Car-body plants still weld many joints by hand: repair loops, short series, and corners that the automatic lines can't reach. One such plant runs its own stations and pays for its own repairs. It needs a portable C-type spot welding gun, hand-guided, hung from a balancer and fed by cable from an overhead station. Its fitters must be able to change every wearing part with ordinary tools.

The gun works among spatter, dripping water and fixture clamps. One operator, left- or right-handed, turns it to suit the joint and starts the weld at the grip. No weld current may pass through the frame or handles.

It must take what the plant already has:
- electrode caps to ISO 5821, 16 × 20 mm
- a two-pole welding cable ending in a 12 mm thick tongue, held by one M12 bolt
- air at 5.5 bar, water at 3 bar, and a 24 V four-pin control plug
- the balancer's hook

The maker has general machining, sheet cutting, welding, heat treatment and finishing. Foundries, forges, extruders, moulders and stockists are within reach.

| Need | Target or limit |
|---|---|
| Tip force | 4.25 kN at 5.5 bar |
| Weld current | about 10 kA at 12 V, in pulses |
| Throat depth from the electrode axis | at least 160 mm |
| Opening between new caps | at least 12 mm when welding, 45 mm to pass flanges |
| Cap wear taken up without adjustment | 5 mm on each cap |
| Height above the electrode axis, on the throat's open side, hanger apart | at most 55 mm |
| Length, hanger apart | at most 1,000 mm |
| Mass | at most 36 kg |
| Cooling | 5 L/min for each electrode |
| Pull by hand | 400 N along the gun on a side handle, 250 N on the main grip |
| Main grip's tilt | at least 45° |
| Effort to tilt the hung gun | at most 3 N m |
| Volume | 150 a year |
| Price | about 6,000 euros, tooling included |

# The design

## What 4.25 kN does to a C

The tip force tries to open the C. With 160 mm of throat and a bar deep enough to be stiff, it acts 190 mm or more from the bar's middle. I set the throat at 180 mm and the bar at 65 mm, so the moment is 4,250 N × 212 mm = 900 N m. Frame, arm and their joint must carry it, and the joint must also insulate.

## Force under a 55 mm ceiling

At 5.5 bar, with up to 300 N lost in seals, the air needs about 8,300 mm² of piston.

| Choice | Alternative | Why it loses |
|---|---|---|
| Two pistons in tandem, barrel 90 mm | One piston | 8,300 mm² needs a 103 mm bore; with a 5 mm wall it stands 56 mm above the axis, before any fitting |
| Short weld stroke and a movable back stop | One 55 mm stroke | Each weld would fill 8,300 mm² × 55 mm = 0.46 L, against 0.12 L for 15 mm |
| Two cut plates with the works between them | Cast frame | Patterns to repay over 150 guns a year, and the bores still need machining |

The rear piston runs in a 70 mm bore (3,850 mm²). The front one runs in 80 mm, less the connecting rod and guide rod (4,450 mm²). Together they give 8,300 mm² × 0.55 N/mm² = 4.56 kN, or 4.25 kN after the seals. A fixed partition separates them, and weld air reaches the front piston through the drilled connecting rod.

An offset 10 mm guide rod slides through the partition and stops the pistons turning, so the moving electrode's conductor stays between the plates.

## Two openings from one barrel

A free 80 mm piston behind the working pair is their back stop. Air behind it gives 5,027 mm² × 0.55 = 2.76 kN. That holds it against a step in the barrel, against 1.8 kN of return air and about 250 N of seal friction. Vented, it lets the return air open the gun by another 40 mm, to 55 mm in all. A further 14 mm of forward travel covers 6 mm of wear on each cap and 2 mm of frame spring.

Our lathe takes 300 mm, so the 395 mm barrel is two tubes, welded and then honed.

## Plates, arm and an insulated joint

The plates are 5 mm stainless, 48 mm apart. At the rear dowel, with the holes taken out, they see 4,250 N × 204 mm / 8,900 mm³ ≈ 100 MPa. The cylinder screws into an aluminium mount on two 8 mm shoulder screws in reamed holes, which line it up with the fixed cap.

The copper arm's root is 45 mm thick and fills the frame but for a 1.5 mm laminate sheet on each side. Two 12 mm dowels 79 mm apart therefore work in shear. The front one takes 4,250 N × 235 / 79 = 12.6 kN. Its laminate bush sees 12,600 N / (12 × 45 mm) = 23 MPa.

Through the front dowel hole the arm sees about 75 MPa (900 N m over a net 12,100 mm³), so its plate must be ordered hard, not annealed.

## Ten kiloamps past a moving rod

Current goes from the upper lug through the shunt adapter, a laminated copper shunt, the moving holder and the caps. It returns through the bent shank and the arm to the lower lug. The shunt is 30 × 18 mm, of which 14.6 mm is copper and the rest air between leaves, or 23 A/mm² during a pulse, and its loop rolls with the stroke.

A laminate liner separates holder and rod. Its 3 mm floor carries the tip force at 4,250 N / 413 mm² = 10 MPa. Sheets, spacers, bushes and washers do the same for the bolts and dowels that pass from the frame through a live piece, and for the terminal's bolt.

## Water to the back of each cap

Each electrode has its own circuit: an inner tube, cut on the slant so that the cap can't shut it, and a return round the tube. In the arm the water runs in two drilled and plugged ways.

## Hanging and holding

The bail's pivots sit on the plates close to the estimated centre of mass, which wanders up to about 4.5 mm from them over the stroke: 32 kg × 9.81 × 4.5 mm = 1.4 N m. The air elbows are turned 55° from the top, so they pass between the bail's legs with 3.6 mm to spare.

The gun hangs from the bail's eye. At 16 mm across, the eye would keep only 2 mm of wall under its weld, so it is 20 mm across and keeps 4 mm; it is drilled to size after welding. Before it is painted, each welded bail carries 72 kg, twice the heaviest gun that the brief allows, and must neither crack nor stay bent.

The grip turns on a swivel and tilts from −36° to +20°; both joints hold by friction. Each plate has a handle block, so a side handle fits either side. The control lead enters the grip by a gland and serves the trigger's microswitch and the retract switch.

## Pieces at 150 a year

The price leaves no room for dies. Wax tools are paid for only where a hand needs a rounded shape: the swivel and the grip halves.

| Pieces | Material | Process |
|---|---|---|
| Side plates | stainless 304 | laser cut, reamed as a pair, tapped |
| Barrel tubes, port boss, front head | mild steel S235 | turned; barrel welded and honed |
| Pistons, partition, rear closure | aluminium 6061-T6 | turned, drilled |
| Connecting rod, output rod | 42CrMo4 | turned, ground, chromed |
| Arm, shunt adapter | copper | plasma cut, milled |
| Moving holder | copper | milled |
| Shank adapter, straight shank | copper | turned |
| Bent shank | nickel-silicon-chromium copper | bent soft, age-hardened, ends turned |
| Insulation | phenolic laminate | sheets routed, rings and bushes turned |
| Mount, grip mount, hanger blocks | aluminium 6061-T6 | milled |
| Handle blocks | mild steel S235 | milled, zinc plated |
| Swivel, grip halves | aluminium A356 | investment cast, milled |
| Hand guard | 42CrMo4 | bent, hardened |
| Bail | steel S355 | bent, welded, proof-loaded, painted |

Shunt, caps, seals, metal bushes, fittings, switches, plug and fasteners are bought.

## Building it and mending it

1. Stack the pistons, partition and rods, and push the stack in from the front. Fit the back stop, closure and circlip from the rear.
2. Clamp the moving holder, with shunt and adapter, on the rod.
3. Dowel the arm to the lower plate, lay in the cylinder and insulation, and bolt on the upper plate.
4. Fit terminal, bent shank, fixed cap, grip and side handle.
5. Ship the gun on its side, with the bail unbolted on top and the second handle taped to the first.

Caps and shanks sit on tapers or in a screwed lock, so they change without opening the frame. The back stop's seal comes out at the rear once the circlip and closure are off.

## Check against the brief

| Target | Verdict |
|---|---|
| 4.25 kN | Met for strength; the life over many welds of the bent shank and of the arm's dowel holes is to be tested. The force is open: 4.56 kN less an estimated 0.30 kN is 4.26 kN, so seal friction must be measured, and the bores enlarged if it's higher. At its seat the shank sees 4,250 N × 69 mm / 1,028 mm³ = 285 MPa. Plain copper would yield, and the usual chromium-zirconium copper, at about 290 MPa, would have next to nothing in hand. So the shank is nickel-silicon-chromium copper, bent soft and then age-hardened to yield at about 450 MPa, 1.6 times the stress |
| 10 kA | To be tested for heating, above all in the bent shank, whose alloy conducts about half as well as copper |
| No current in the frame | To be tested; laminate parts every contact |
| Spatter and dripping water | Not shown: grip and switches lack seals in the model, which must be added and tried wet |
| Throat, ≥ 160 mm | Met: 180 mm |
| Openings, ≥ 12 and 45 mm | Met: 15 and 55 mm |
| Cap wear, 5 mm each | Met: 6 mm each |
| Height above axis, ≤ 55 mm | Met: 48 mm, at the air elbow |
| Length, ≤ 1,000 mm | Met: 896 mm |
| Mass | To be tested; estimated at 32 kg |
| Cooling | To be tested; estimated at 5.7 L/min in the fixed circuit, more in the moving one |
| Hand pulls | To be tested: handle stud and grip friction |
| Grip tilt, ≥ 45° | Met: 56° |
| Tilting effort | To be tested; estimated at 1.4 N m |
| Plant's caps, cable, supplies and hook | Caps met, on ISO 5821 tapers; the lugs' 12 mm gap suits the tongue. The buyer must say whether its hole passes the bolt's 16 mm sleeve, which must otherwise change, and specify plug, hose ends and hook |
| Left or right hand | Met: a handle block on each side |
| Wearing parts changed with ordinary tools | Met for caps, shanks and shunt, which need only hand tools. Open for the piston seals: the front head's thread is set in threadlocker, whose grade must let a pin spanner turn it. The rods' bushes and the guide rod's seal, shut in between two of them, would need a press and a mandrel, so front heads and partitions are sold as spares with bushes and seals fitted, and fitters swap them whole; each such repair costs more |
| Volume | Not shown: the machine hours for 150 a year, about three guns a week, have to be worked out |
| Price | Not costed, which must be done before release; flat plates, turned parts and only three small castings serve it |

Two other weak spots stay open. Phenolic bushes are cheap to turn but weaker than glass-epoxy under the dowels, and must give way to it if they wear in tests. The elbows' 3.6 mm beside the bail leaves little for a bent leg, so the bail must become wider.

design.py (build123d, millimetres) builds the pieces and their assembly, and ends with product, the parts list, where each made piece names the folder of its shop programs. Its other words: bodies: what moves as one, the first standing still; joins: how the copies of a body hold; joints: a tree, each at 0 in the pose drawn; after: joints that move first; holds_by: the pair that keeps a setting, or hand, or load; loose: taken away before the rest moves; stops: copies that meet at the end of a range; followers: pushed along until they touch; springs: their two ends; cables: drawn only; order: each copy with the way it comes from, and how far; show: about six seconds of the product at work; stands: false if it is held, hung or bolted down; yearly: how many are made in a year; spec: the ratings, loads, sizes and flows of such a product; drives: what moves each axis; tools: tool points with their payload; tolerances: datums, sizes and fits that matter, by piece. Part 1 of 4:

FILE: design.py
"""Portable C-type spot welding gun: tandem air cylinder with retract, 4.25 kN at 5.5 bar, fed by cable."""
import bisect
import functools
import itertools
import math

from build123d import *


# x runs along the cylinder from the plates' rear edge, y = 0 is the electrode axis, heights count from the mid-plane.
MID = 48  # the mid-plane above the floor: the gun lies on its side
PITCH = {2: 0.4, 3: 0.5, 4: 0.7, 5: 0.8, 6: 1, 8: 1.25, 10: 1.5, 12: 1.75}  # ISO coarse threads
FINE = 1.5  # pitch of the fine threads, but for the air way's plug
AIR_PORT, AIR_PITCH = 13.157, 1.337  # pipe thread R1/4
WATER_PORT, WATER_PITCH = 9.728, 0.907  # pipe thread R1/8
RELIEF = 2.65  # width of thread reliefs and of grooves for 2 mm O-rings
EDGE, BUSH_EDGE = 0.5, 0.3  # lead-in chamfers
EDGE_BREAK = 0.3  # on cut edges that a hand meets
DRILL_POINT = 118
RAMP, RAMP_L = 0.8, 3  # 15 degree lead-in for an O-ring
CLEAR = {4: 4.5, 6: 6.6, 8: 8.5, 10: 10.5}  # clearance holes
WASHER = {6: (6.4, 12, 1.6), 8: (8.4, 16, 1.6), 10: (10.5, 20, 2), 12: (13, 24, 2.5)}  # ISO 7089
HEXAGON = {6: (10, 4, 5.2), 8: (13, 5.3, 6.8), 12: (18, 7.5, 10.8), 16: (24, 10, 14.8)}  # across flats, head, nut
SOCKET = {2: (3.8, 1.5), 4: (7, 3), 6: (10, 5), 8: (13, 6), 10: (16, 8)}  # ISO 4762 head and key

# Strokes and force: two pistons of 3850 and 4450 mm2 give 4550 N, of which the seals take 300 at most
WELD_STROKE, RETRACT_STROKE = 15, 40
TIP_FORCE, PISTON_FORCE, AIR_BAR = 4250, 4550, 5.5

# Frame
GAP, PLATE_T = 48, 5
FACE = GAP / 2 + PLATE_T
PLATE_TOP, PLATE_FOOT, PLATE_NOSE, THROAT = 34, -246, 306, -180
TAB_REAR, TAB_TOP, TAB_FOOT = -92, -159, -284
PLATE_FRONT = [(0, TAB_TOP, 20), (0, PLATE_TOP, 3), (PLATE_TOP, PLATE_TOP, 8), (2 * PLATE_TOP - THROAT, THROAT, 40),
               (PLATE_NOSE, THROAT, 4), (PLATE_NOSE, PLATE_FOOT, 5)]
PLATE_REAR = [(0, PLATE_FOOT, 4), (0, TAB_FOOT, 10), (TAB_REAR, TAB_FOOT, 10), (TAB_REAR, TAB_TOP, 22)]
GUARD_EAR = [(226, PLATE_FOOT, 6), (226, -291, 20), (187, -291, 6), (187, PLATE_FOOT, 4)]  # shields the terminal
MOUNT_BOLTS, MOUNT_HOLE = [(11, 26), (26, -26)], 8  # reamed for shoulder screws, which set the cylinder in line with the fixed cap
MOUNT_BOLT_L, MOUNT_WASHERS = 60, 2 * WASHER[8][2]  # the shoulder ends inside the upper plate, so the nut clamps
ARM_SCREWS, ARM_DOWELS, DOWEL_D = [(295, -235), (229, -191)], [(295, -191), (229, -235)], 12
DOWEL_L, DOWEL_M6, DOWEL_FIT = 60, 0.01, 0.03  # reamed under size in the lower plate, over size in the upper one and the bushes
DOWEL_POSITION = 0.05  # the zone in which each plate's dowel holes lie, so that the arm's bushes go on
SINK_D = 15.5  # leaves a land in the plate; the heads stand a little proud
LUG_X, BAR_Y = 169, -151
ADAPTER_BOLTS = [(80, BAR_Y), (148, BAR_Y), (LUG_X, -208)]
SWIVEL_X = TAB_REAR / 2
GRIP_BOLTS = [(SWIVEL_X + dx, -273) for dx in (-33, 33)]
HANGER_AT = (86, -114)  # in use both blocks put the bail's axis here, just above the centre of mass
HANGER_HOLE, SPARE_HOLE = (63, -125), (63, -164)  # M6, in the upper plate

# Side handles
HANDLE_AT = (100, -200)
BLOCK_X, BLOCK_W, BLOCK_T = (-45, 20), 44, 12  # about the handle
BLOCK_HOLES = [(-34, -12), (-34, 12)]
BLOCK_BOLTS = [(HANDLE_AT[0] + x, HANDLE_AT[1] + y) for x, y in BLOCK_HOLES]  # tightened to 10 N m; they end inside the tapped plates, clear of the shunt
HANDLE_AF, HANDLE_HEX, HANDLE_L, HANDLE_CORE, STUD_L = 25, 20, 160, 20, 11.5
SLEEVE_END, GRIP_STRETCH = 2.5, 0.5
SPARE_FOOT, SPARE_LEAN = (8, 25.2, 2), 7.5  # the second handle, taped to the first for shipping
TAPE_BANDS, TAPE_T = [(40, 84), (98, 138)], 0.4

# Cylinder
BARREL_D, BORE, REAR_BORE = 90, 80, 70  # the rear piston runs in a waist, so no seal is pushed across a hole
BARREL_REAR, BARREL_FRONT, SPIGOT_L, SPIGOT_RAMP_L = -403, -8, 6, 1.8
STEP_X, SHOULDER_X = -311, -186  # the waist's ends: one stops the retract piston, the partition sits on the other
BARREL_SEAM = SHOULDER_X - SPIGOT_L
BARREL_L, RETRACT_L = BARREL_FRONT - BARREL_SEAM, SHOULDER_X - BARREL_REAR
HONE_RELIEF = (81, 2)
CLOCK, SCREW_ANGLES, GUIDE_ANGLE = 55, (65, 185, 305), 125  # ports from +y, so that their elbows pass between the bail's legs; screws and guide rod from the ports
WELD_PORT_X, PARTITION_X, BREATHER_X = -283, -176, -30
RETURN_HOLE, RETURN_TAP, RETURN_SEAT = 14, 10, 50  # the return elbow passes through the barrel and screws into the partition
BOSS_D, BOSS_FOOT, BOSS_SEAT, BOSS_H, BOSS_FLARE, AIR_WAY = 20, 27, 42.8, 11, 6, 6
HEAD_THREAD, HEAD_PILOT, HEAD_IN, PILOT_L, FLANGE_T = 84, 85, 14, 2.5, 3
NECK_D, NOSE_THREAD, NOSE_L = 44, 40, 36
HEAD_REAR = BARREL_FRONT - HEAD_IN
HEAD_L = NOSE_L - HEAD_REAR
PIN_HOLE, PIN_R, PIN_DEPTH = 6, 31, 7  # for a pin spanner
ROD_NOMINAL, ROD_D, ROD_THREAD = 25, 24.94, 16
HUB_D, HUB_RAMP_L = 17, 1.5  # the pistons' seats stand above the threads, so the hub seals clear the crests and ride up an 18 degree lead-in
BUSH_OD, BUSH_L, WIPER_OD, WIPER_L = 28, 20, 33, 5
CORD, GROOVE_W, GROOVE_DEPTH, GROOVE_LAND = 3, 4, 2.5, 2.5  # O-rings, squeezed by a sixth
SMALL_CORD, SMALL_DEPTH = 2, 1.65
PISTON_T, PISTON_PLAY, BAND_W, BAND_DEPTH = 17, 0.2, 5, 2  # one O-ring and one wear band on each piston
PISTON_GROOVE, RETRACT_BAND = PISTON_T - GROOVE_LAND - GROOVE_W, PISTON_T - GROOVE_LAND - BAND_W
PARTITION_T, PARTITION_PLAY, PARTITION_BORE, RETURN_R = 40, 0.1, 25.2, 26
WAIST_PLAY = 0.3  # only the front bore centres the partition; its rear land just carries a seal
CONE_SCREW, CONE_TIP, SCREW_SEAT, SEAT_PILOT, SEAT_DRAW = (8, 10), 2, 10, (3, 6), 0.3  # the seats lie ahead of the screws, whose cones wedge the partition on its shoulder
PARTITION_GROOVES = (GROOVE_LAND, PARTITION_T - GROOVE_LAND - GROOVE_W)
PARTITION_REAR = PARTITION_X - PARTITION_T / 2
GUIDE_D, GUIDE_R, GUIDE_SEAT, GUIDE_BUSH_OD, GUIDE_BUSH_L = 10, 24, 10.5, 14, 16
GUIDE_GLAND = 3.5  # the two bushes are pressed to depth on a stepped mandrel, and leave the guide seal's groove between them
WEAR_TRAVEL, PISTON_SPAN = 14, 113  # stroke left for 6 mm of wear on each cap and the frame's spring; between the two pistons
GUIDE_L = PISTON_SPAN + 2 * GUIDE_SEAT - 1
REAR_PISTON_X = PARTITION_REAR - WEAR_TRAVEL - WELD_STROKE - PISTON_T
FRONT_PISTON_X = REAR_PISTON_X + PISTON_T + PISTON_SPAN
LINK_REAR, LINK_FRONT, LINK_BORE, LINK_CROSS, LINK_CROSS_AT = 22, 16, 9, 5, 4  # threads and air way of the connecting rod
LINK_INLET, LINK_INLET_L = 10, 98  # the air way's rear half
LINK_PLUG, LINK_PLUG_PITCH, LINK_PLUG_L = 10, 1, 8  # shuts the front end of the air way
LINK_L = LINK_REAR + 2 * PISTON_T + PISTON_SPAN + LINK_FRONT
ROD_REAR, ROD_FRONT, ROD_TAP = FRONT_PISTON_X + PISTON_T, 169, 22
TOMMY_D, TOMMY_AT = 8, 15  # for the bar that tightens the output rod
STOP_D, STOP_CUP, STOP_CUP_L, STOP_CROSS = 44, 32, 25, 8
STOP_L = REAR_PISTON_X - STEP_X + PISTON_T
CLOSURE_X, CLOSURE_BOSS, CLOSURE_BOSS_L, CLOSURE_DISH, CLOSURE_PORT_L = -394, 30, 7, (50, 1.5), 11
CLOSURE_T = STEP_X - PISTON_T - RETRACT_STROKE - CLOSURE_X
CLOSURE_GROOVE, CLOSURE_SEAT, CLOSURE_RIM = CLOSURE_T - 2 * GROOVE_W, 82, 6
CLIP_T, CLIP_GROOVE, CLIP_LUG, CLIP_B, CLIP_HOLE, CLIP_GAP = 2.5, 85.5, 8.5, 7, 3, 10  # DIN 472, 82 mm
MOUNT_L, MOUNT_SLIT = 34, 1.5

# Moving electrode
HOLDER_REAR, HOLDER_WAIST, LEG_FRONT, HOLDER_FRONT = 137, 178, 211, 226
CLAMP_D, CLAMP_BORE, EAR_TOP, EAR_FOOT, EAR_T, CLAMP_SLIT = 39, 29, 33, 19, 14, 2
CLAMP_BOLTS, CLAMP_SPOT = [(145, 26), (163, 26)], (155, 4, 1)  # and a spot on its flank: x, diameter, depth
SAW_D, SAW_AT = 63, (163, 43)  # where the clamp's slit runs out
HOLDER_T, NOSE_W, LEG_FOOT = 30, 28, -66
LINER_END, LINER_FLANGE, LINER_FLANGE_T, LINER_GAP = 3, 35, 2.5, 0.5  # its floor bears the force, its flange stands clear
CLAMP_DEPTH = ROD_FRONT + LINER_END - HOLDER_REAR
INLET_X, OUTLET_X, CHAMBER_X, PORT_DEPTH, WATER_WAY = 185, 205, 199, 8, 6
ADAPTER_THREAD, ADAPTER_IN, ADAPTER_AF, ADAPTER_OUT, ADAPTER_WAY = 20, 14, 22, 22, 10
ADAPTER_MOUTH = (20.25, 3)  # plain bore for the O-ring in the adapter's thread relief
ADAPTER_RAMP = (0.3, 0.9)  # its 18 degree lead-in, a side and long
TAPER, SOCKET_D, SOCKET_L, SHANK_IN = 0.1, 15.75, 25, 21  # ISO 1089 taper, 1:10
SHANK_D, SHANK_BORE = 16, 8
CAP_D, CAP_L, CAP_MOUTH, CAP_HOLLOW, CAP_GRIP, CAP_GAP = 16, 20, 12, 9.5, 8, 2  # ISO 5821 cap 16 x 20
TAPER_PRESS = 0.02
MOVING_TIP = 284
FIXED_TIP = MOVING_TIP + WELD_STROKE
SHANK_REAR = HOLDER_FRONT + ADAPTER_OUT - SHANK_IN
SHANK_L = MOVING_TIP - CAP_L + CAP_GRIP - SHANK_REAR
TUBE_D, TUBE_WALL, TUBE_SEAT, TUBE_SLANT = 5, 0.5, 9, 30  # water tube
TUBE_BORE, SOLDER_HOLE = TUBE_D - 2 * TUBE_WALL, 5.1
TUBE_L = SHANK_REAR + SHANK_L - CHAMBER_X + TUBE_SEAT

# Shunt and terminal
SHUNT_T, SHUNT_W, SHUNT_TURN, SHUNT_ENDS = 18, 30, 70, (212, 133)
SHUNT_TOP_SCREWS = [(x, z) for x in (185, 204) for z in (-8, 8)]
SHUNT_FOOT_SCREWS = [(x, z) for x in (104, 123) for z in (-8, 8)]
SHUNT_TAP, SHUNT_PRESSED, SHUNT_LEAVES, SHUNT_AIR = 13, (68, 36), 24, 0.15
SHUNT_CLIP, CLIP_SEAM = (50, 1.5), 0.4  # a copper clip is folded round the moving end
ARM_T, LUG_W, LUG_T, STUD_Y, BAR_W, BAR_REAR = 36, 32, 12, -278, 24, 68
BAR_FOOT = BAR_Y - BAR_W / 2
LUG_END = [(LUG_X + LUG_W / 2, STUD_Y - LUG_W / 2, LUG_W / 2), (LUG_X - LUG_W / 2, STUD_Y - LUG_W / 2, LUG_W / 2)]
ADAPTER_OUTLINE = [(BAR_REAR, BAR_FOOT, 8), (BAR_REAR, BAR_FOOT + BAR_W, 8), (LUG_X + LUG_W / 2, BAR_FOOT + BAR_W, 8), *LUG_END,
                   (LUG_X - LUG_W / 2, BAR_FOOT, 8)]
ADAPTER_STEP = BAR_FOOT - 8
SHEET_T, SPACER_D, FIBRE_T = 1.5, 22, 3
SPACER_T, LUG_GAP = (GAP - ARM_T) / 2 - SHEET_T, ARM_T - 2 * LUG_T
BOLT_BUSH_D, BOLT_BUSH_BORE, BOLT_BUSH_L, BUSH_CLEAR = 12, 8.2, GAP - 0.4, 12.3
DOWEL_BUSH_D, SHEET_HOLE = 15, 15.25
SHEET_IN, SHEET_TOP, SHEET_STEP = 1, -60, (119, -200)  # the sheets line both plates under the arm and all along the shunt
STUD_HOLE, STUD_SLEEVE_D, STUD_SLEEVE_BORE = 16.25, 16, 12.2
POLE_PAD, POLE_PAD_TURN, POLE_WASHER_D = 42, 35, 32
STUD_SLEEVE_L = ARM_T + 2 * FIBRE_T - 0.4

# Fixed arm
ARM_REAR, ARM_FOOT, UPRIGHT_IN, UPRIGHT_OUT, UPRIGHT_TOP, ARM_ROUND = 195, -245, 413, 470, -69, 5
ROOT_T, ROOT_FRONT = GAP - 2 * SHEET_T, PLATE_NOSE - SHEET_IN  # the root fills the frame, so that the dowels work in shear
ROOT_RUN_OUT = 5  # the broken edges of arm and lug end so far from the root
ARM_OUTLINE = [(LUG_X - LUG_W / 2, THROAT, 8), (UPRIGHT_IN, THROAT, 15), (UPRIGHT_IN, UPRIGHT_TOP, 1), (UPRIGHT_OUT, UPRIGHT_TOP, 8),
               (UPRIGHT_OUT, ARM_FOOT, 15), (LUG_X + LUG_W / 2, ARM_FOOT, 8), *LUG_END]
BENT_D, BENT_BORE, BENT_R, BENT_TAPER = 22, 6, 37, 42  # one piece; the bore leaves a wall under the cap's taper
BENT_WAY, BENT_WAY_L = 7, 65  # both straight legs are drilled out for the water that returns round the tube
SEAT_X, SEAT_L, SEAT_FIT, SEAT_EDGE = 435, 45, 21.95, 1
SEAT_FOOT = UPRIGHT_TOP - SEAT_L
BENT_END = FIXED_TIP + CAP_L - CAP_GRIP
SEAT_GROOVE, WELL_D, WELL_L = 35, 9, 95.5  # below the seat's mouth; the return well under the seat
HOSE_D, HOSE_BORE, HOSE_HOLE, HOSE_SEAT = 4.5, 3.5, 4.3, 7.5  # the well's cone leads the PTFE water tube into its hole
LOCK_AT, LOCK_D, LOCK_PLAY, LOCK_L, LOCK_SCREW, LOCK_SINK = (447, -85), 22, 0.1, 17, 3.5, (11, 6.5)
ARM_PORTS, ARM_WAYS = (251, 274), (-205, -223)  # return and feed
WAY_DRILLS, ARM_PLUG_L = [(8.8, 105), (7, 80), (6, 70)], 8  # each way is drilled in steps from the front, and plugged

# Grip: its own origin is the tilt bolt
TILT_AT = (-8, -327)
GRIP_MOUNT_W, SWIVEL_SPACER = 24, (24, 8)
SWIVEL_R, SWIVEL_TOP, SWIVEL_FOOT, SWIVEL_SINK, FORK_W = 18, 35, 7, (17, 12), 14.1
SWIVEL_DX = SWIVEL_X - TILT_AT[0]
SWIVEL_CHEEK = [(SWIVEL_DX, 30, 0), (2, 30, 3), (27, -9, 17), (-4, -24, 17), (-27, SWIVEL_FOOT, 3), (SWIVEL_DX, SWIVEL_FOOT, 0)]
FORK_FLOOR, FORK_BACK = 23, -17
RIB_AT, RIB_SIZE = (-15, 18), (44, 4, 0.5)
GRIP_ROWS = [(-14, -66, -27, 13, 5), (8, -69, -28, 15, 4), (26, -71, -29, 15.5, 3), (44, -71, -30, 14.5, 2.6), (51, -71.5, -35, 14.5, 2.5),
             (58, -72, -41, 14.5, 2.4), (66, -72.5, -42.5, 14.5, 2.4), (83, -73.5, -43, 15, 2.4), (102, -72, -43, 14, 2.3),
             (115, -68, -43.5, 12.2, 2.1), (126, -67, -43.5, 11.8, 2)]  # x, y from, y to, half height, fullness
GRIP_WALL, COLLAR_D, COLLAR_X, COLLAR_Y = 3, 26, (119, 129), -55.3
HOOD_X, HOOD_R, HOOD_TOP, HOOD_MOUTH, HOOD_SLANT, HOOD_BORE = 8, 18.5, -26.5, -77, 18, 29
HOOD_BLENDS, HOOD_RIM, HOOD_CHIN = (3, 8), 1.5, -72  # blends behind and ahead of the hood; where its slanted mouth runs out
SCALLOP_AT, SCALLOP_R = (HOOD_X + 4, -86), 16  # room for the thumb
TONGUE, TONGUE_T = [(-14, 15, 12), (14, 15, 4), (14, -6, 10), (23, -29, 0), (-10, -29, 0), (-14, -8, 12)], 14
GRIP_SCREWS, GRIP_BOSS, GRIP_SEAT, GRIP_SINK = [(-8, -33), (77, -64)], 11, 5, 7.5
PAD_AT, PAD_SIZE, PAD_Z = (80, -54), (54, 10), 12.8
GLAND_Y, GLAND_THREAD, GLAND_IN, GLAND_OUT, GLAND_AF = -51, 16, 7, 22, 24
LOCKNUT_AF, LOCKNUT_T = 19, 2.8
SWITCH_D, SWITCH_L, SWITCH_FACE, SWITCH_SCREW, SWITCH_THROW = 16, 13, -67, -58, 25
TRIGGER_X, TRIGGER_D, TRIGGER_TOP, TRIGGER_L, TRIGGER_FLANGE = 39, 14, -22, 14, (17, 2)
TRIGGER_IDLE, MICRO_PUSH, TRIGGER_FLOOR = 1.6, 0.9, 2  # it meets the switch after its idle travel, and stops on a cast floor
TRIGGER_TRAVEL = TRIGGER_IDLE + MICRO_PUSH
SPRING_WIRE, SPRING_D, SPRING_COILS, SPRING_FREE, SPRING_POCKET = 0.7, 9, 3.5, 13, (9.5, 6)  # 4.7 N at rest, 7.4 N pressed
SPRING_L = SPRING_POCKET[1] + TRIGGER_TRAVEL
TRIGGER_SCREW, JAM_SCREW, TRIGGER_REACH = (4, 12), (4, 6), 2  # one sets the point at which the switch trips, one locks it
MICRO_L, MICRO_H, MICRO_T, MICRO_BELOW, MICRO_PITCH, MICRO_HOLE = 19.8, 10.2, 6.4, 2.9, 9.5, 2.35
MICRO_PX, MICRO_PD, MICRO_FREE, MICRO_TX, MICRO_TERM = -2.5, 2, 8.9, (-8, 0.8, 8), (0.5, 6.4, 3.2)
MICRO_AT = (TRIGGER_X - MICRO_PX, TRIGGER_TOP - TRIGGER_L - TRIGGER_FLANGE[1] - TRIGGER_REACH - TRIGGER_IDLE - MICRO_FREE)
MICRO_SCREWS = [(MICRO_AT[0] + side * MICRO_PITCH / 2, MICRO_AT[1]) for side in (-1, 1)]
GUARD_D, GUARD_START, GUARD_R, GUARD_PLAY = 6, (-9, -7), 10, 0.2
GUARD_SCREW = (GUARD_START[0], -3)  # takes up the guard's play
GUARD_RUNS = [(6.5, -90), (17, -16), (5, 24), (80, -70), (32, 0)]  # a straight, and the bend after it
LEAD_D, PLUG_BOOT, PLUG_END = 10, (12, -255, 32), (64, -274, -40.2)

# Bail: its own origin is the near eye, x runs along the leg and y across
BAIL_D, BAIL_SPAN, BAIL_LEG, BAIL_R = 10, 148, 737, 20
BAIL_AT, BAIL_YAW = (-419, -235, -10), 1.8  # unbolted for shipping, it lies on the upper plate's rear edge
EYE_D, EYE_L, EYE_BORE, EYE_FLAT = 20, 20, 10.1, 9  # leaves 4 mm of wall under the leg's weld
LUG_AT, BAIL_LUG = 178, (22, 20, 8, 5)  # width, leg to hole, hole, thickness
BRACKET_W, BRACKET_WALL, BRACKET_X, BRACKET_TURN = 30, 3, (17, 93), 4.3
POST_X, POST_D, POST_L, POST_ACCESS = 62, 18, 15, 20
SLEEVE_L, SLEEVE_TIP, SLEEVE_NOSE, SLEEVE_BORE, SLEEVE_SCREW = 88, 26, 30, 20, 32
HANGER_T, PIVOT_TAP, PIVOT_WASHERS = 32, 15, 2 * WASHER[10][2]
JOURNAL_D, JOURNAL_GROOVE, KEEPER = 10, (6.5, 5.2), (5, 8)  # a set screw in the groove keeps the long block on its pin
LONG_BLOCK_NOSE, LONG_BLOCK_TURN, SHORT_BLOCK_TURN, SHORT_BLOCK_EDGE = 12, 4, 42, 1.5
LONG_BLOCK = [(-55, 15, 1), (LONG_BLOCK_NOSE, 15, 1), (LONG_BLOCK_NOSE, -37, 4), (-7, -37, 3), (-12, -32, 8), (-40, -30, 20), (-55, -24, 4)]
SHORT_BLOCK = [(-22, 13, 2), (39, 13, 2), (39, -13, 2), (-22, -13, 2)]
LONG_BLOCK_HOLES = [(-10, -18), (3, -29)]
SHORT_BLOCK_HOLES = [(math.dist(HANGER_AT, HANGER_HOLE), 0), (-14, 0)]
SHORT_BLOCK_WAY = (Vector(HANGER_HOLE) - Vector(HANGER_AT)).normalized()
UPPER_HANGER_HOLES = [(HANGER_AT[0] + x * SHORT_BLOCK_WAY.X, HANGER_AT[1] + x * SHORT_BLOCK_WAY.Y) for x, _ in SHORT_BLOCK_HOLES]
LOWER_HANGER_HOLES = [(HANGER_AT[0] - x, HANGER_AT[1] - y) for x, y in LONG_BLOCK_HOLES]
CAPTIVE_L, CAPTIVE_THREAD, CAPTIVE_WAIST, CAPTIVE_PARKED = 20, 8, 4.5, 8  # DIN 7964 M6, from outside; until it is used, it rides in its block's own thread
HANGER_SINK = (11, HANGER_T + PLATE_T - EDGE - CAPTIVE_L)

UP, DOWN = (Align.CENTER, Align.CENTER, Align.MIN), (Align.CENTER, Align.CENTER, Align.MAX)


# ---------------------------------------------------------------- sketches and features

def outline(corners):
    """A face from corners (x, y, radius)."""
    points, arcs = [Vector(x, y) for x, y, _ in corners], []
    for k, (here, corner) in enumerate(zip(points, corners)):
        back, ahead = (points[k - 1] - here).normalized(), (points[(k + 1) % len(points)] - here).normalized()
        half, radius = math.radians(back.get_angle(ahead)) / 2, corner[2]
        reach, crest = radius / math.tan(half), radius / math.sin(half) - radius
        arcs.append((here + back * reach, here + (back + ahead).normalized() * crest, here + ahead * reach))
    edges = []
    for arc, following in zip(arcs, arcs[1:] + arcs[:1]):
        if (arc[2] - arc[0]).length > 1e-6:
            edges.append(Edge.make_three_point_arc(*arc))
        if (following[0] - arc[2]).length > 1e-6:
            edges.append(Edge.make_line(arc[2], following[0]))
    face = Face(Wire(edges))
    return face if face.normal_at().Z > 0 else -face


def shaft(d, z0, z1, first=EDGE, last=EDGE):
    """(diameter, z) points of a round with chamfered ends; negative chamfers flare a bore."""
    start = [(d - 2 * first, z0), (d, z0 + abs(first))] if first else [(d, z0)]
    return start + ([(d, z1 - abs(last)), (d - 2 * last, z1)] if last else [(d, z1)])


def half_section(outside, inside=None):
    """The face that is revolved about z, from (diameter, z) points in rising z."""
    inside = inside or [(0, outside[0][1]), (0, outside[-1][1])]
    return Face(Wire.make_polygon([(d / 2, 0, z) for d, z in outside + inside[::-1]]))


def ring(d0, d1, z, width):
    """The section of a groove or washer between two diameters."""
    return half_section([(max(d0, d1), z), (max(d0, d1), z + width)], [(min(d0, d1), z), (min(d0, d1), z + width)])


def facing(point, normal):
    """A place on a face that looks along normal."""
    return Plane(origin=point, z_dir=normal).location


def radial(angle, radius, z):
    """A place on a round piece's flank; its x points along -z."""
    way = Vector(math.cos(math.radians(angle)), math.sin(math.radians(angle)), 0)
    return Plane(origin=way * radius + Vector(0, 0, z), x_dir=(0, 0, -1), z_dir=way).location


def drilled(d, depth):
    Cylinder(d / 2, depth, align=DOWN, mode=Mode.SUBTRACT)


def countersunk(d, angle=90):
    Cone(0, d / 2, d / 2 / math.tan(math.radians(angle / 2)), align=DOWN, mode=Mode.SUBTRACT)


def core_depth(d, depth, pitch=None):
    return depth + 3 * (pitch or PITCH[d])


def core_d(d, pitch=None):
    return round(d - (pitch or PITCH[d]), 1)


def tapped(d, depth, pitch=None):
    drilled(d, depth)
    drilled(core_d(d, pitch), core_depth(d, depth, pitch))


def hexagon(across, z0, z1, ends=(True, True)):
    """Adds a hexagon whose corners are chamfered at 30 degrees."""
    corner = across / math.cos(math.pi / 6)
    drop = (corner - across) / 2 * math.tan(math.pi / 6)
    with BuildPart(mode=Mode.PRIVATE) as bar:
        with BuildSketch(Plane.XY.offset(z0)):
            RegularPolygon(across / 2, 6, major_radius=False)
        extrude(amount=z1 - z0)
        low = [(across - 0.02, z0), (corner + 0.02, z0 + drop)] if ends[0] else [(corner + 1, z0)]
        high = [(corner + 0.02, z1 - drop), (across - 0.02, z1)] if ends[1] else [(corner + 1, z1)]
        revolve(half_section(low + high), Axis.Z, mode=Mode.INTERSECT)
    add(bar.part)


def key_socket(across, z, depth):
    extrude(Face(Wire.make_polygon([Vector(across / math.sqrt(3), 0, z).rotate(Axis.Z, 60 * k) for k in range(6)])), amount=depth, dir=(0, 0, -1), mode=Mode.SUBTRACT)


def bent_path(start, heading, runs, radius):
    """A flat centre line from straights and bends (length, degrees to the left)."""
    here, way, edges = Vector(*start), Vector(*heading), []
    for length, turn in runs:
        edges.append(Edge.make_line(here, here + way * length))
        here += way * length
        if turn:
            centre = here + way.rotate(Axis.Z, math.copysign(90, turn)) * radius
            spots = [centre + (here - centre).rotate(Axis.Z, turn * share) for share in (0, 0.5, 1)]
            edges.append(Edge.make_three_point_arc(*spots))
            here, way = spots[-1], way.rotate(Axis.Z, turn)
    return Wire(edges)


def swept(path, d, bore=0):
    """Adds a rod or tube along a centre line."""
    end = Plane(origin=path @ 0, z_dir=path % 0)
    sweep(Face(Wire.make_circle(d / 2, end), [Wire.make_circle(bore / 2, end)] if bore else []), path)


# ---------------------------------------------------------------- frame

UPPER_OUTLINE, LOWER_OUTLINE = PLATE_FRONT + PLATE_REAR, PLATE_FRONT + GUARD_EAR + PLATE_REAR
PLATE_HOLES = [(CLEAR[8], ARM_SCREWS + ADAPTER_BOLTS + GRIP_BOLTS)]


def dowel_hole(sliding):
    return DOWEL_D + (DOWEL_FIT if sliding else -DOWEL_FIT)


def reamed_holes(upper):
    return [(dowel_hole(upper), ARM_DOWELS), (MOUNT_HOLE, MOUNT_BOLTS)]


def tapped_holes(upper):
    return [(8, BLOCK_BOLTS), (6, UPPER_HANGER_HOLES + [SPARE_HOLE] if upper else LOWER_HANGER_HOLES)]


def broken_mouths(upper, top):
    """On a plate's top or bottom face: the dowel holes on both, and the open M6 holes on the outer one."""
    return reamed_holes(upper)[:1] + (tapped_holes(upper)[1:] if top == upper else [])


def side_plate(corners, upper):
    with BuildPart() as plate:
        extrude(outline(corners), amount=PLATE_T)
        chamfer(plate.faces().filter_by(Plane.XY).edges(), EDGE_BREAK)
        for d, places in PLATE_HOLES + reamed_holes(upper) + tapped_holes(upper):
            with Locations(*[(x, y, PLATE_T) for x, y in places]):
                drilled(d, PLATE_T)
        for z, side in ((PLATE_T, 1), (0, -1)):
            for d, places in broken_mouths(upper, side > 0):
                with Locations(*[facing((x, y, z), (0, 0, side)) for x, y in places]):
                    countersunk(d + 2 * EDGE_BREAK)
        if upper:
            with Locations(*[(x, y, PLATE_T) for x, y in ARM_SCREWS]):
                countersunk(SINK_D)
    return plate.part


def make_upper_plate():
    return side_plate(UPPER_OUTLINE, True)


def make_lower_plate():
    return side_plate(LOWER_OUTLINE, False)


MOUNT_OUTLINE = [(0, -PLATE_TOP, 3), (0, PLATE_TOP, 3), (MOUNT_L, PLATE_TOP, 3), (MOUNT_L, -PLATE_TOP, 3)]


def make_cylinder_mount():
    with BuildPart() as mount:
        extrude(outline(MOUNT_OUTLINE), amount=GAP / 2, both=True)
        with Locations(facing((MOUNT_L, 0, 0), (1, 0, 0))):
            drilled(NOSE_THREAD, MOUNT_L)
        with Locations(*[(x, y, GAP / 2) for x, y in MOUNT_BOLTS]):
            drilled(MOUNT_HOLE, GAP)
        with Locations((MOUNT_L / 2, PLATE_TOP / 2, 0)):
            Box(MOUNT_L, PLATE_TOP, MOUNT_SLIT, mode=Mode.SUBTRACT)  # the top bolt draws it shut on the thread
    return mount.part


BLOCK_OUTLINE = [(BLOCK_X[0], -BLOCK_W / 2, 1), (BLOCK_X[0], BLOCK_W / 2, 1), (BLOCK_X[1], BLOCK_W / 2, 1), (BLOCK_X[1], -BLOCK_W / 2, 1)]


def make_handle_block():
    with BuildPart() as block:
        extrude(outline(BLOCK_OUTLINE), amount=BLOCK_T)
        with Locations(*[(x, y, BLOCK_T) for x, y in BLOCK_HOLES]):
            drilled(CLEAR[8], BLOCK_T)
        with Locations((0, 0, BLOCK_T)):
            drilled(8, BLOCK_T)
    return block.part


HANDLE_STUD = shaft(8, -STUD_L, 0, 1, 0)
HANDLE_STEM = shaft(HANDLE_CORE, HANDLE_HEX, HANDLE_L - SLEEVE_END, 0, 1)
STUD_RELIEF = (6.2, 2)


def make_side_handle():
    with BuildPart() as handle:
        hexagon(HANDLE_AF, 0, HANDLE_HEX)
        revolve(half_section(HANDLE_STUD), Axis.Z)
        revolve(half_section(HANDLE_STEM), Axis.Z)
        revolve(ring(STUD_RELIEF[0], 9, -STUD_RELIEF[1], STUD_RELIEF[1]), Axis.Z, mode=Mode.SUBTRACT)
    return handle.part


def make_handle_grip():
    with BuildPart() as grip:
        Cylinder(HANDLE_AF / 2, HANDLE_L - HANDLE_HEX, align=UP)
        fillet(grip.edges().group_by(Axis.Z)[-1], 1.5)
        Cylinder((HANDLE_CORE - GRIP_STRETCH) / 2, HANDLE_L - HANDLE_HEX - SLEEVE_END, align=UP, mode=Mode.SUBTRACT)
    return grip.part


def make_tape(low, high):
    """Wound round both handles; z counts from the first handle's foot."""
    def round_both(z, radius):
        x = SPARE_FOOT[0] - (z - SPARE_FOOT[2]) * math.tan(math.radians(SPARE_LEAN))
        with BuildSketch(Plane.XY.offset(z)) as both:
            with Locations((x / 2, SPARE_FOOT[1] / 2)):
                SlotCenterToCenter(math.hypot(x, SPARE_FOOT[1]), 2 * radius, rotation=math.degrees(math.atan2(SPARE_FOOT[1], x)))
        return both.sketch.face()
    inner = HANDLE_AF / 2 + 0.05
    outside, inside = ([round_both(z, radius) for z in (low, high)] for radius in (inner + TAPE_T, inner))
    with BuildPart() as tape:
        loft(outside, ruled=True)
        loft(inside, ruled=True, mode=Mode.SUBTRACT)
    return tape.part


# ---------------------------------------------------------------- cylinder

# The barrel is two tubes, welded on a spigot behind the partition's shoulder, dressed flush and then honed, as the lathe takes only 300 mm
BARREL_OUTSIDE, HEAD_CORE = shaft(BARREL_D, 0, BARREL_L, 0, EDGE), HEAD_THREAD - 1.6
MOUTH_AT, HEAD_RELIEF_AT = BREATHER_X - WATER_PORT / 2 - 2 - BARREL_SEAM, BARREL_L - HEAD_IN - RELIEF  # the breather lies in the wide mouth, clear of the seals
BARREL_MOUTH = [(BORE, MOUTH_AT - 1.5 * RAMP_L), (HEAD_CORE, MOUTH_AT), (HEAD_CORE, HEAD_RELIEF_AT), *shaft(HEAD_PILOT, HEAD_RELIEF_AT, BARREL_L - HEAD_IN, 0, 0),
                *shaft(HEAD_THREAD, BARREL_L - HEAD_IN, BARREL_L - 3, 0, 0), *shaft(HEAD_PILOT, BARREL_L - 3, BARREL_L, 0, -EDGE)]
BARREL_SOCKET = [(BORE + 2 * EDGE, 0), (BORE, SPIGOT_RAMP_L)]  # leads the spigot in; the seals enter by the mouth
BARREL_WALL, WAIST_WALL = (BARREL_D - BORE) / 2, (BARREL_D - REAR_BORE) / 2


def make_barrel():
    with BuildPart() as barrel:
        revolve(half_section(BARREL_OUTSIDE, BARREL_SOCKET + BARREL_MOUTH), Axis.Z)
        for x, d in ((PARTITION_X, RETURN_HOLE), (BREATHER_X, WATER_PORT)):
            with Locations(radial(0, BARREL_D / 2, x - BARREL_SEAM)):
                drilled(d, 2 * BARREL_WALL)
        with Locations(*[radial(angle, BARREL_D / 2, PARTITION_X - BARREL_SEAM) for angle in SCREW_ANGLES]):
            drilled(CONE_SCREW[0], 2 * BARREL_WALL)
    return barrel.part


RIM_STOP, STEP_AT = CLOSURE_X - BARREL_REAR + CLOSURE_RIM + 0.1, STEP_X - BARREL_REAR
CLOSURE_MOUTH = shaft(CLOSURE_SEAT, 0, RIM_STOP, -EDGE, 0) + [(BORE + RAMP, RIM_STOP)]
WAIST = [*shaft(REAR_BORE, STEP_AT, RETRACT_L - RAMP_L, -EDGE, 0), (REAR_BORE + 2 * RAMP, RETRACT_L)]
RETRACT_INSIDE = CLOSURE_MOUTH + shaft(BORE, RIM_STOP + RAMP_L, STEP_AT, 0, 0) + WAIST
RETRACT_OUTSIDE = shaft(BARREL_D, 0, RETRACT_L - SPIGOT_L, EDGE, 0) + shaft(BORE - 0.05, RETRACT_L - SPIGOT_L, RETRACT_L, 0, EDGE)
CLIP_AT = CLOSURE_X - BARREL_REAR - RELIEF


def make_retract_barrel():
    with BuildPart() as barrel:
        revolve(half_section(RETRACT_OUTSIDE, RETRACT_INSIDE), Axis.Z)
        revolve(ring(BORE - 1, CLIP_GROOVE, CLIP_AT, RELIEF), Axis.Z, mode=Mode.SUBTRACT)
        revolve(ring(BORE - 1, HONE_RELIEF[0], STEP_AT - HONE_RELIEF[1], HONE_RELIEF[1]), Axis.Z, mode=Mode.SUBTRACT)
        with Locations(radial(0, BARREL_D / 2, WELD_PORT_X - BARREL_REAR)):
            drilled(AIR_WAY, 2 * WAIST_WALL)
            drilled(BOSS_FOOT + 0.25, BARREL_D / 2 - BOSS_SEAT)
    return barrel.part


BOSS_OUTSIDE = [(BOSS_FOOT, 0), (BOSS_FOOT, 1.5), (BOSS_D + 2, BOSS_FLARE - 1.5), *shaft(BOSS_D, BOSS_FLARE + 1, BOSS_H, 0, EDGE)]


def make_port_boss():
    with BuildPart() as boss:
        revolve(half_section(BOSS_OUTSIDE), Axis.Z)
        with Locations((0, 0, BOSS_H)):
            drilled(AIR_PORT, BOSS_H)
    return boss.part


HEAD_BACK = shaft(HEAD_THREAD, 0, HEAD_IN - PILOT_L, 1.2, 0) + shaft(HEAD_PILOT - 0.05, HEAD_IN - PILOT_L, HEAD_IN, 0, 0) + [(BARREL_D - 1, HEAD_IN)]
HEAD_NOSE = [(BARREL_D - 1, HEAD_IN + FLANGE_T - 1), (BARREL_D - 3, HEAD_IN + FLANGE_T), (NECK_D, HEAD_IN + FLANGE_T), (NECK_D, -HEAD_REAR),
             *shaft(NOSE_THREAD, -HEAD_REAR, HEAD_L, 0, 1.2)]
HEAD_INSIDE = shaft(BUSH_OD, 0, HEAD_L - WIPER_L, -EDGE, -EDGE) + shaft(WIPER_OD, HEAD_L - WIPER_L, HEAD_L, 0, -0.3)
HEAD_RELIEFS = [(HEAD_THREAD, HEAD_IN - PILOT_L - RELIEF), (NOSE_THREAD, -HEAD_REAR)]
RELIEF_DEPTH = 1.1


def make_front_head():
    with BuildPart() as head:
        revolve(half_section(HEAD_BACK + HEAD_NOSE, HEAD_INSIDE), Axis.Z)
        for d, z in HEAD_RELIEFS:
            revolve(ring(d - 2 * RELIEF_DEPTH, d + 0.5, z, RELIEF), Axis.Z, mode=Mode.SUBTRACT)
        with Locations((0, PIN_R, HEAD_IN + FLANGE_T), (0, -PIN_R, HEAD_IN + FLANGE_T)):
            drilled(PIN_HOLE, PIN_DEPTH)
    return head.part


def seal_groove(bore, z):
    revolve(ring(bore - 2 * GROOVE_DEPTH, bore + 1, z, GROOVE_W), Axis.Z, mode=Mode.SUBTRACT)


def band_groove(bore, z):
    revolve(ring(bore - 2 * BAND_DEPTH, bore + 1, z, BAND_W), Axis.Z, mode=Mode.SUBTRACT)


PISTON_INSIDE = shaft(HUB_D, 0, PISTON_T, -EDGE, -EDGE)


def working_piston(bore):
    """Its top face looks toward the partition."""
    with BuildPart() as piston:
        revolve(half_section(shaft(bore - PISTON_PLAY, 0, PISTON_T), PISTON_INSIDE), Axis.Z)
        seal_groove(bore, PISTON_GROOVE)
        band_groove(bore, GROOVE_LAND)
        revolve(ring(HUB_D - 1, HUB_D + 2 * SMALL_DEPTH, (PISTON_T - RELIEF) / 2, RELIEF), Axis.Z, mode=Mode.SUBTRACT)
        with Locations((GUIDE_R, 0, PISTON_T)):
            drilled(GUIDE_D, GUIDE_SEAT)
    return piston.part


def make_piston():
    return working_piston(BORE)


def make_rear_piston():
    return working_piston(REAR_BORE)


SHOULDER_AT, SEATS_AT = SHOULDER_X - PARTITION_REAR, PARTITION_T / 2 + SEAT_DRAW
PARTITION_OUTSIDE = shaft(REAR_BORE - WAIST_PLAY, 0, SHOULDER_AT, EDGE, 0) + shaft(BORE - PARTITION_PLAY, SHOULDER_AT, PARTITION_T)
PARTITION_INSIDE, PARTITION_R = shaft(PARTITION_BORE, 0, PARTITION_T, -EDGE, -EDGE), (BORE - PARTITION_PLAY) / 2
RETURN_DEPTH = BORE / 2 - RETURN_R + AIR_WAY / 2
GUIDE_AT = (GUIDE_R * math.cos(math.radians(GUIDE_ANGLE)), GUIDE_R * math.sin(math.radians(GUIDE_ANGLE)))


def make_partition():
    with BuildPart() as partition:
        revolve(half_section(PARTITION_OUTSIDE, PARTITION_INSIDE), Axis.Z)
        for bore, z in zip((REAR_BORE, BORE), PARTITION_GROOVES):
            seal_groove(bore, z)
        revolve(ring(ROD_NOMINAL, ROD_NOMINAL + 2 * GROOVE_DEPTH, (PARTITION_T - GROOVE_W) / 2, GROOVE_W), Axis.Z, mode=Mode.SUBTRACT)
        with Locations((*GUIDE_AT, PARTITION_T)):
            drilled(GUIDE_BUSH_OD, PARTITION_T)
        with Locations(radial(0, BORE / 2, PARTITION_T / 2)):  # return air turns toward the rear piston
            drilled(AIR_PORT, RETURN_TAP)
            drilled(core_d(AIR_PORT, AIR_PITCH), RETURN_DEPTH)
        with Locations(facing((RETURN_R, 0, 0), (0, 0, -1))):
            drilled(AIR_WAY, PARTITION_T / 2)
        with Locations(*[radial(angle, PARTITION_R, SEATS_AT) for angle in SCREW_ANGLES]):
            drilled(*SEAT_PILOT)
            with Locations((0, 0, EDGE)):
                countersunk(SCREW_SEAT + 2 * EDGE)
    return partition.part


LINK_A, LINK_B = LINK_REAR + PISTON_T, LINK_REAR + PISTON_T + PISTON_SPAN  # its two shoulders
LINK_FIT = HUB_D - 0.05
LINK_RELIEFS = (LINK_REAR, LINK_B + PISTON_T - RELIEF)
LINK_SEATS = (LINK_RELIEFS[0] + RELIEF + HUB_RAMP_L, LINK_RELIEFS[1] - HUB_RAMP_L)  # where the hub seals' lead-ins end
LINK_TAIL = [*shaft(ROD_THREAD, 0, LINK_RELIEFS[0] + RELIEF, 1, 0), *shaft(LINK_FIT, LINK_SEATS[0], LINK_A, 0, 0),
             (ROD_D - 2 * RAMP, LINK_A), (ROD_D, LINK_A + RAMP_L)]  # the partition's rod seal comes on over this shoulder
LINK_NOSE = [(ROD_D, LINK_B - EDGE), (ROD_D - 2 * EDGE, LINK_B), *shaft(LINK_FIT, LINK_B, LINK_SEATS[1], 0, 0), *shaft(ROD_THREAD, LINK_RELIEFS[1], LINK_L, 0, 1)]
LINK_INSIDE = shaft(LINK_INLET, 0, LINK_INLET_L, -EDGE, 0) + shaft(LINK_BORE, LINK_INLET_L + 0.2, LINK_L, 0, -1)


def make_connecting_rod():
    with BuildPart() as rod:
        revolve(half_section(LINK_TAIL + LINK_NOSE, LINK_INSIDE), Axis.Z)
        for z in LINK_RELIEFS:
            revolve(ring(ROD_THREAD - 2 * RELIEF_DEPTH, ROD_THREAD + 1, z, RELIEF), Axis.Z, mode=Mode.SUBTRACT)
        with Locations((0, 0, LINK_L)):
            drilled(LINK_PLUG, LINK_PLUG_L + 2)
        with Locations(radial(0, ROD_D / 2, LINK_B - LINK_CROSS_AT)):  # weld air reaches the front piston here
            drilled(LINK_CROSS, ROD_D)
    return rod.part


ROD_OUTSIDE = shaft(ROD_D, 0, ROD_FRONT - ROD_REAR, EDGE, 1)


def make_output_rod():
    with BuildPart() as rod:
        revolve(half_section(ROD_OUTSIDE), Axis.Z)
        with Locations(facing((0, 0, 0), (0, 0, -1))):
            tapped(ROD_THREAD, ROD_TAP, FINE)
        with Locations(radial(0, ROD_D / 2, ROD_FRONT - ROD_REAR - TOMMY_AT)):
            drilled(TOMMY_D, ROD_D)
    return rod.part


GUIDE_OUTSIDE = shaft(GUIDE_D - 0.05, 0, GUIDE_L, 1, 1)


def make_guide_rod():
    with BuildPart() as rod:
        revolve(half_section(GUIDE_OUTSIDE), Axis.Z)
    return rod.part


STOP_OUTSIDE = shaft(BORE - PISTON_PLAY, 0, PISTON_T) + shaft(STOP_D, PISTON_T, STOP_L, 0, 1)


def make_retract_piston():
    with BuildPart() as piston:
        revolve(half_section(STOP_OUTSIDE), Axis.Z)
        seal_groove(BORE, GROOVE_LAND)
        band_groove(BORE, RETRACT_BAND)
        with Locations((0, 0, STOP_L)):
            drilled(STOP_CUP, STOP_CUP_L)  # clears the piston nut
        with Locations(radial(0, STOP_D / 2, STOP_L - STOP_CUP_L / 2)):
            drilled(STOP_CROSS, STOP_D)
    return piston.part


CLOSURE_OUTSIDE = [*shaft(CLOSURE_BOSS, -CLOSURE_BOSS_L, 0, 1, 0), *shaft(CLOSURE_SEAT - PISTON_PLAY, 0, CLOSURE_RIM, 0, 0),
                   *shaft(BORE - PARTITION_PLAY, CLOSURE_RIM, CLOSURE_T, 0, 1)]


def make_rear_closure():
    with BuildPart() as closure:
        revolve(half_section(CLOSURE_OUTSIDE), Axis.Z)
        seal_groove(BORE, CLOSURE_GROOVE)
        with Locations(facing((0, 0, -CLOSURE_BOSS_L), (0, 0, -1))):
            drilled(AIR_PORT, CLOSURE_PORT_L)
            drilled(core_d(AIR_PORT, AIR_PITCH), CLOSURE_BOSS_L + CLOSURE_T)
        with Locations((0, 0, CLOSURE_T)):
            drilled(*CLOSURE_DISH)
    return closure.part


def make_circlip():
    outer = CLIP_GROOVE / 2
    reach, across = outer - CLIP_LUG + CLIP_HOLE, CLIP_GAP / 2 + CLIP_HOLE
    turn = math.asin(across / reach)
    with BuildPart() as clip:
        with BuildSketch() as flat:
            Circle(outer + CLIP_B)
            with Locations((0, -0.2 * CLIP_B)):
                Circle(outer - 0.8 * CLIP_B, mode=Mode.SUBTRACT)
            with Locations(Location((0, 0, 0), (0, 0, math.degrees(turn)))):
                with Locations((-CLIP_GAP / 4, -outer)):
                    Rectangle(2 * CLIP_HOLE + CLIP_GAP / 2, 2 * CLIP_LUG)
            mirror(about=Plane.YZ)
            Circle(outer, mode=Mode.INTERSECT)
            Rectangle(CLIP_GAP, 2 * outer, align=(Align.CENTER, Align.MAX), mode=Mode.SUBTRACT)
            fillet(flat.vertices(), 0.2 * CLIP_B)
            with Locations(*[(side * across, -reach * math.cos(turn)) for side in (-1, 1)]):
                Circle(CLIP_HOLE / 2, mode=Mode.SUBTRACT)
        extrude(amount=CLIP_T)
    return clip.part

def make_wiper():
    with BuildPart() as wiper:
        revolve(half_section([(WIPER_OD, 0), (WIPER_OD, WIPER_L), (ROD_NOMINAL + 3, WIPER_L), (ROD_NOMINAL + 0.6, WIPER_L + 2)],
                             [(ROD_NOMINAL + 1.5, 0), (ROD_NOMINAL + 1.5, WIPER_L - 2), (ROD_D - 0.2, WIPER_L + 1), (ROD_D - 0.2, WIPER_L + 2)]), Axis.Z)
    return wiper.part


def make_wear_band(bore):
    with BuildPart() as band:
        revolve(ring(bore - 2 * BAND_DEPTH, bore - 0.06, 0.1, BAND_W - 0.2), Axis.Z)
        with Locations((bore / 2, 0, 0)):
            Box(10, 1.5, 3 * BAND_W, mode=Mode.SUBTRACT)
    return band.part


# ---------------------------------------------------------------- electrodes and current path

LINER_OUTSIDE = shaft(LINER_FLANGE, -LINER_FLANGE_T, -LINER_GAP, BUSH_EDGE, 0) + shaft(CLAMP_BORE, -LINER_GAP, CLAMP_DEPTH, 0, 1)
LINER_BORE = ROD_D - 0.02


def make_rod_liner():
    with BuildPart() as liner:
        revolve(half_section(LINER_OUTSIDE), Axis.Z)
        with Locations(facing((0, 0, -LINER_FLANGE_T), (0, 0, -1))):
            drilled(LINER_BORE, LINER_FLANGE_T + CLAMP_DEPTH - LINER_END)
    return liner.part


def pear_corners():
    """The clamp's section: a round, drawn out to the ears."""
    far = math.hypot(EAR_TOP, EAR_T / 2)
    angle = math.atan2(EAR_T / 2, EAR_TOP) + math.acos(CLAMP_D / 2 / far)
    y, z = CLAMP_D / 2 * math.cos(angle), CLAMP_D / 2 * math.sin(angle)
    return Face(Wire([Edge.make_three_point_arc((y, z), (-CLAMP_D / 2, 0), (y, -z)),
                      *Wire.make_polygon([(y, -z), (EAR_TOP, -EAR_T / 2), (EAR_TOP, EAR_T / 2), (y, z)], close=False).edges()]))


NOSE_SECTION = [(y * NOSE_W / 2, z * HOLDER_T / 2, 3) for y, z in ((1, 1), (-1, 1), (-1, -1), (1, -1))]
LEG_SECTION = [(NOSE_W / 2, HOLDER_T / 2, 3), (LEG_FOOT, HOLDER_T / 2, 0), (LEG_FOOT, -HOLDER_T / 2, 0), (NOSE_W / 2, -HOLDER_T / 2, 3)]
FEED_X = INLET_X - WATER_WAY / 2


def make_moving_holder():
    with BuildPart() as holder:
        for section, x0, x1 in ((pear_corners(), HOLDER_REAR, HOLDER_WAIST), (outline(LEG_SECTION), HOLDER_WAIST, LEG_FRONT), (outline(NOSE_SECTION), LEG_FRONT, HOLDER_FRONT)):
            extrude(Plane.YZ.offset(x0) * section, amount=x1 - x0, dir=(1, 0, 0))
        with Locations(*[((HOLDER_REAR + HOLDER_WAIST) / 2, EAR_FOOT + 10, side * (EAR_T / 2 + 10)) for side in (-1, 1)]):
            Box(HOLDER_WAIST - HOLDER_REAR, 20, 20, mode=Mode.SUBTRACT)
        with Locations(facing((HOLDER_REAR, 0, 0), (-1, 0, 0))):
            drilled(CLAMP_BORE, CLAMP_DEPTH)
        with BuildSketch():
            with Locations((SAW_AT[0] - SAW_D / 2, SAW_AT[1])):
                SlotCenterToCenter(SAW_D, SAW_D)
        extrude(amount=CLAMP_SLIT / 2, both=True, mode=Mode.SUBTRACT)
        with Locations(*[(x, y, EAR_T / 2) for x, y in CLAMP_BOLTS]):
            drilled(CLEAR[6], EAR_T)
        with Locations((CLAMP_SPOT[0], 0, CLAMP_D / 2)):
            drilled(*CLAMP_SPOT[1:])
        with Locations(facing((HOLDER_FRONT, 0, 0), (1, 0, 0))):
            drilled(*ADAPTER_MOUTH)
            Cone(ADAPTER_MOUTH[0] / 2, ADAPTER_MOUTH[0] / 2 + ADAPTER_RAMP[0], ADAPTER_RAMP[1], align=DOWN, mode=Mode.SUBTRACT)
            drilled(ADAPTER_THREAD, ADAPTER_IN + 1)
            drilled(ADAPTER_THREAD - FINE, HOLDER_FRONT - CHAMBER_X)
            drilled(SOLDER_HOLE, HOLDER_FRONT - CHAMBER_X + TUBE_SEAT)
            drilled(TUBE_BORE, HOLDER_FRONT - FEED_X)
        with Locations((INLET_X, 0, HOLDER_T / 2)):
            tapped(WATER_PORT, PORT_DEPTH, WATER_PITCH)
            drilled(WATER_WAY, HOLDER_T / 2 + WATER_WAY / 2)
        with Locations((OUTLET_X, 0, HOLDER_T / 2)):
            drilled(WATER_PORT, PORT_DEPTH + 2)
        with Locations(*[facing((x, LEG_FOOT, z), (0, -1, 0)) for x, z in SHUNT_TOP_SCREWS]):
            tapped(6, SHUNT_TAP)
    return holder.part


ADAPTER_STUB = shaft(ADAPTER_THREAD, -ADAPTER_IN, 0, 1.2, 0)
ADAPTER_SOCKET = [(ADAPTER_WAY, ADAPTER_OUT - SOCKET_L), (SOCKET_D - TAPER * SOCKET_L, ADAPTER_OUT - SOCKET_L), (SOCKET_D, ADAPTER_OUT)]


def make_shank_adapter():
    with BuildPart() as adapter:
        hexagon(ADAPTER_AF, 0, ADAPTER_OUT, (False, True))  # its whole face bears the force and passes the current
        revolve(half_section(ADAPTER_STUB), Axis.Z)
        revolve(ring(ADAPTER_THREAD - 2 * RELIEF_DEPTH, ADAPTER_THREAD + 1, -RELIEF, RELIEF), Axis.Z, mode=Mode.SUBTRACT)
        revolve(half_section([(ADAPTER_WAY, -ADAPTER_IN)] + ADAPTER_SOCKET), Axis.Z, mode=Mode.SUBTRACT)
    return adapter.part


def cap_seat(end):
    """The ISO 5821 male taper, from its shoulder to its end at z = end."""
    length = CAP_GRIP + CAP_GAP
    return [(CAP_MOUTH + TAPER_PRESS + TAPER * CAP_GAP, end - length), (CAP_MOUTH + TAPER_PRESS - TAPER * CAP_GRIP, end)]


SHANK_SMALL = SOCKET_D + TAPER_PRESS - TAPER * SHANK_IN
SHANK_TAIL = [(SHANK_SMALL, 0), (SHANK_D, (SHANK_D - SHANK_SMALL) / TAPER)]
SHANK_NOSE = [(SHANK_D, SHANK_L - CAP_GRIP - CAP_GAP), *cap_seat(SHANK_L)]


def make_straight_shank():
    with BuildPart() as shank:
        revolve(half_section(SHANK_TAIL + SHANK_NOSE, shaft(SHANK_BORE, 0, SHANK_L, 0, 0)), Axis.Z)
    return shank.part


def make_water_tube():  # cut on the slant, so that the cap can't shut it
    with BuildPart() as tube:
        revolve(ring(TUBE_BORE, TUBE_D, 0, TUBE_L + TUBE_D), Axis.Z)
        split(bisect_by=Plane(origin=(0, 0, TUBE_L), z_dir=Vector(0, 0, 1).rotate(Axis.Y, -TUBE_SLANT)), keep=Keep.BOTTOM)
    return tube.part


def make_cap():
    with BuildPart() as cap:
        Cylinder(CAP_D / 2, CAP_L, align=UP)
        fillet(cap.edges().group_by(Axis.Z)[-1], 5)
        revolve(half_section([(CAP_MOUTH, 0), (CAP_MOUTH - TAPER * CAP_HOLLOW, CAP_HOLLOW), (4, CAP_HOLLOW + 1.5)]), Axis.Z, mode=Mode.SUBTRACT)
    return cap.part


# The bent shank's own origin is the end of its cap taper; z runs toward the cap, and the seat leg lies along +x.
BENT_REACH = SEAT_X - BENT_END
BENT_FACE = -CAP_GRIP - CAP_GAP
BENT_NOSE = [(BENT_D, BENT_FACE - BENT_TAPER), (SHANK_D, BENT_FACE), *cap_seat(0)]
BENT_FOOT = [(SEAT_FIT - 2 * RAMP, 0), (SEAT_FIT, RAMP_L), (SEAT_FIT, SEAT_L), (BENT_D + 0.1, SEAT_L + 2 * RAMP_L)]  # from the foot up; it runs out above the seat
FOOT_FUNNEL = [(WELL_D, 0), (BENT_WAY, RAMP_L)]  # takes in the water tube
WELL_FOOT = SEAT_FOOT - WELL_L


def shank_line(beyond_seat=0):
    flat = bent_path((0, 0), (0, -1), [(BENT_REACH - BENT_R, 90), (-SEAT_FOOT - BENT_R + beyond_seat, 0)], BENT_R)
    return flat.rotate(Axis.X, 90)


def make_bent_shank():
    foot = facing((-SEAT_FOOT, 0, -BENT_REACH), (-1, 0, 0))
    with BuildPart() as shank:
        swept(shank_line(), BENT_D, BENT_BORE)
        with Locations(Location(), facing((-SEAT_FOOT, 0, -BENT_REACH), (1, 0, 0))):
            drilled(BENT_WAY, BENT_WAY_L)
            with Locations((0, 0, -BENT_WAY_L)):
                countersunk(BENT_WAY, DRILL_POINT)
        revolve(half_section([(BENT_D + 2, z) for _, z in (BENT_NOSE[0], BENT_NOSE[-1])], BENT_NOSE), Axis.Z, mode=Mode.SUBTRACT)
        for section in (half_section([(BENT_D + 2, z) for _, z in (BENT_FOOT[0], BENT_FOOT[-1])], BENT_FOOT), half_section(FOOT_FUNNEL)):
            revolve(foot * section, Axis(foot), mode=Mode.SUBTRACT)
    return shank.part


def make_bent_tube():
    with BuildPart() as tube:
        swept(shank_line(WELL_L + HOSE_SEAT), HOSE_D, HOSE_BORE)
        with Locations(Location((0, 0, -1.5), (TUBE_SLANT, 0, 0))):
            Box(10, 10, 6, align=UP, mode=Mode.SUBTRACT)
    return tube.part


def way_steps(port):
    """(x at which it starts, diameter, length) of each drill that a water way takes to pass its port."""
    starts = itertools.accumulate((-length for _, length in WAY_DRILLS), initial=UPRIGHT_OUT)
    return [(x, d, min(length, x - port + WATER_WAY / 2)) for x, (d, length) in zip(starts, WAY_DRILLS)]
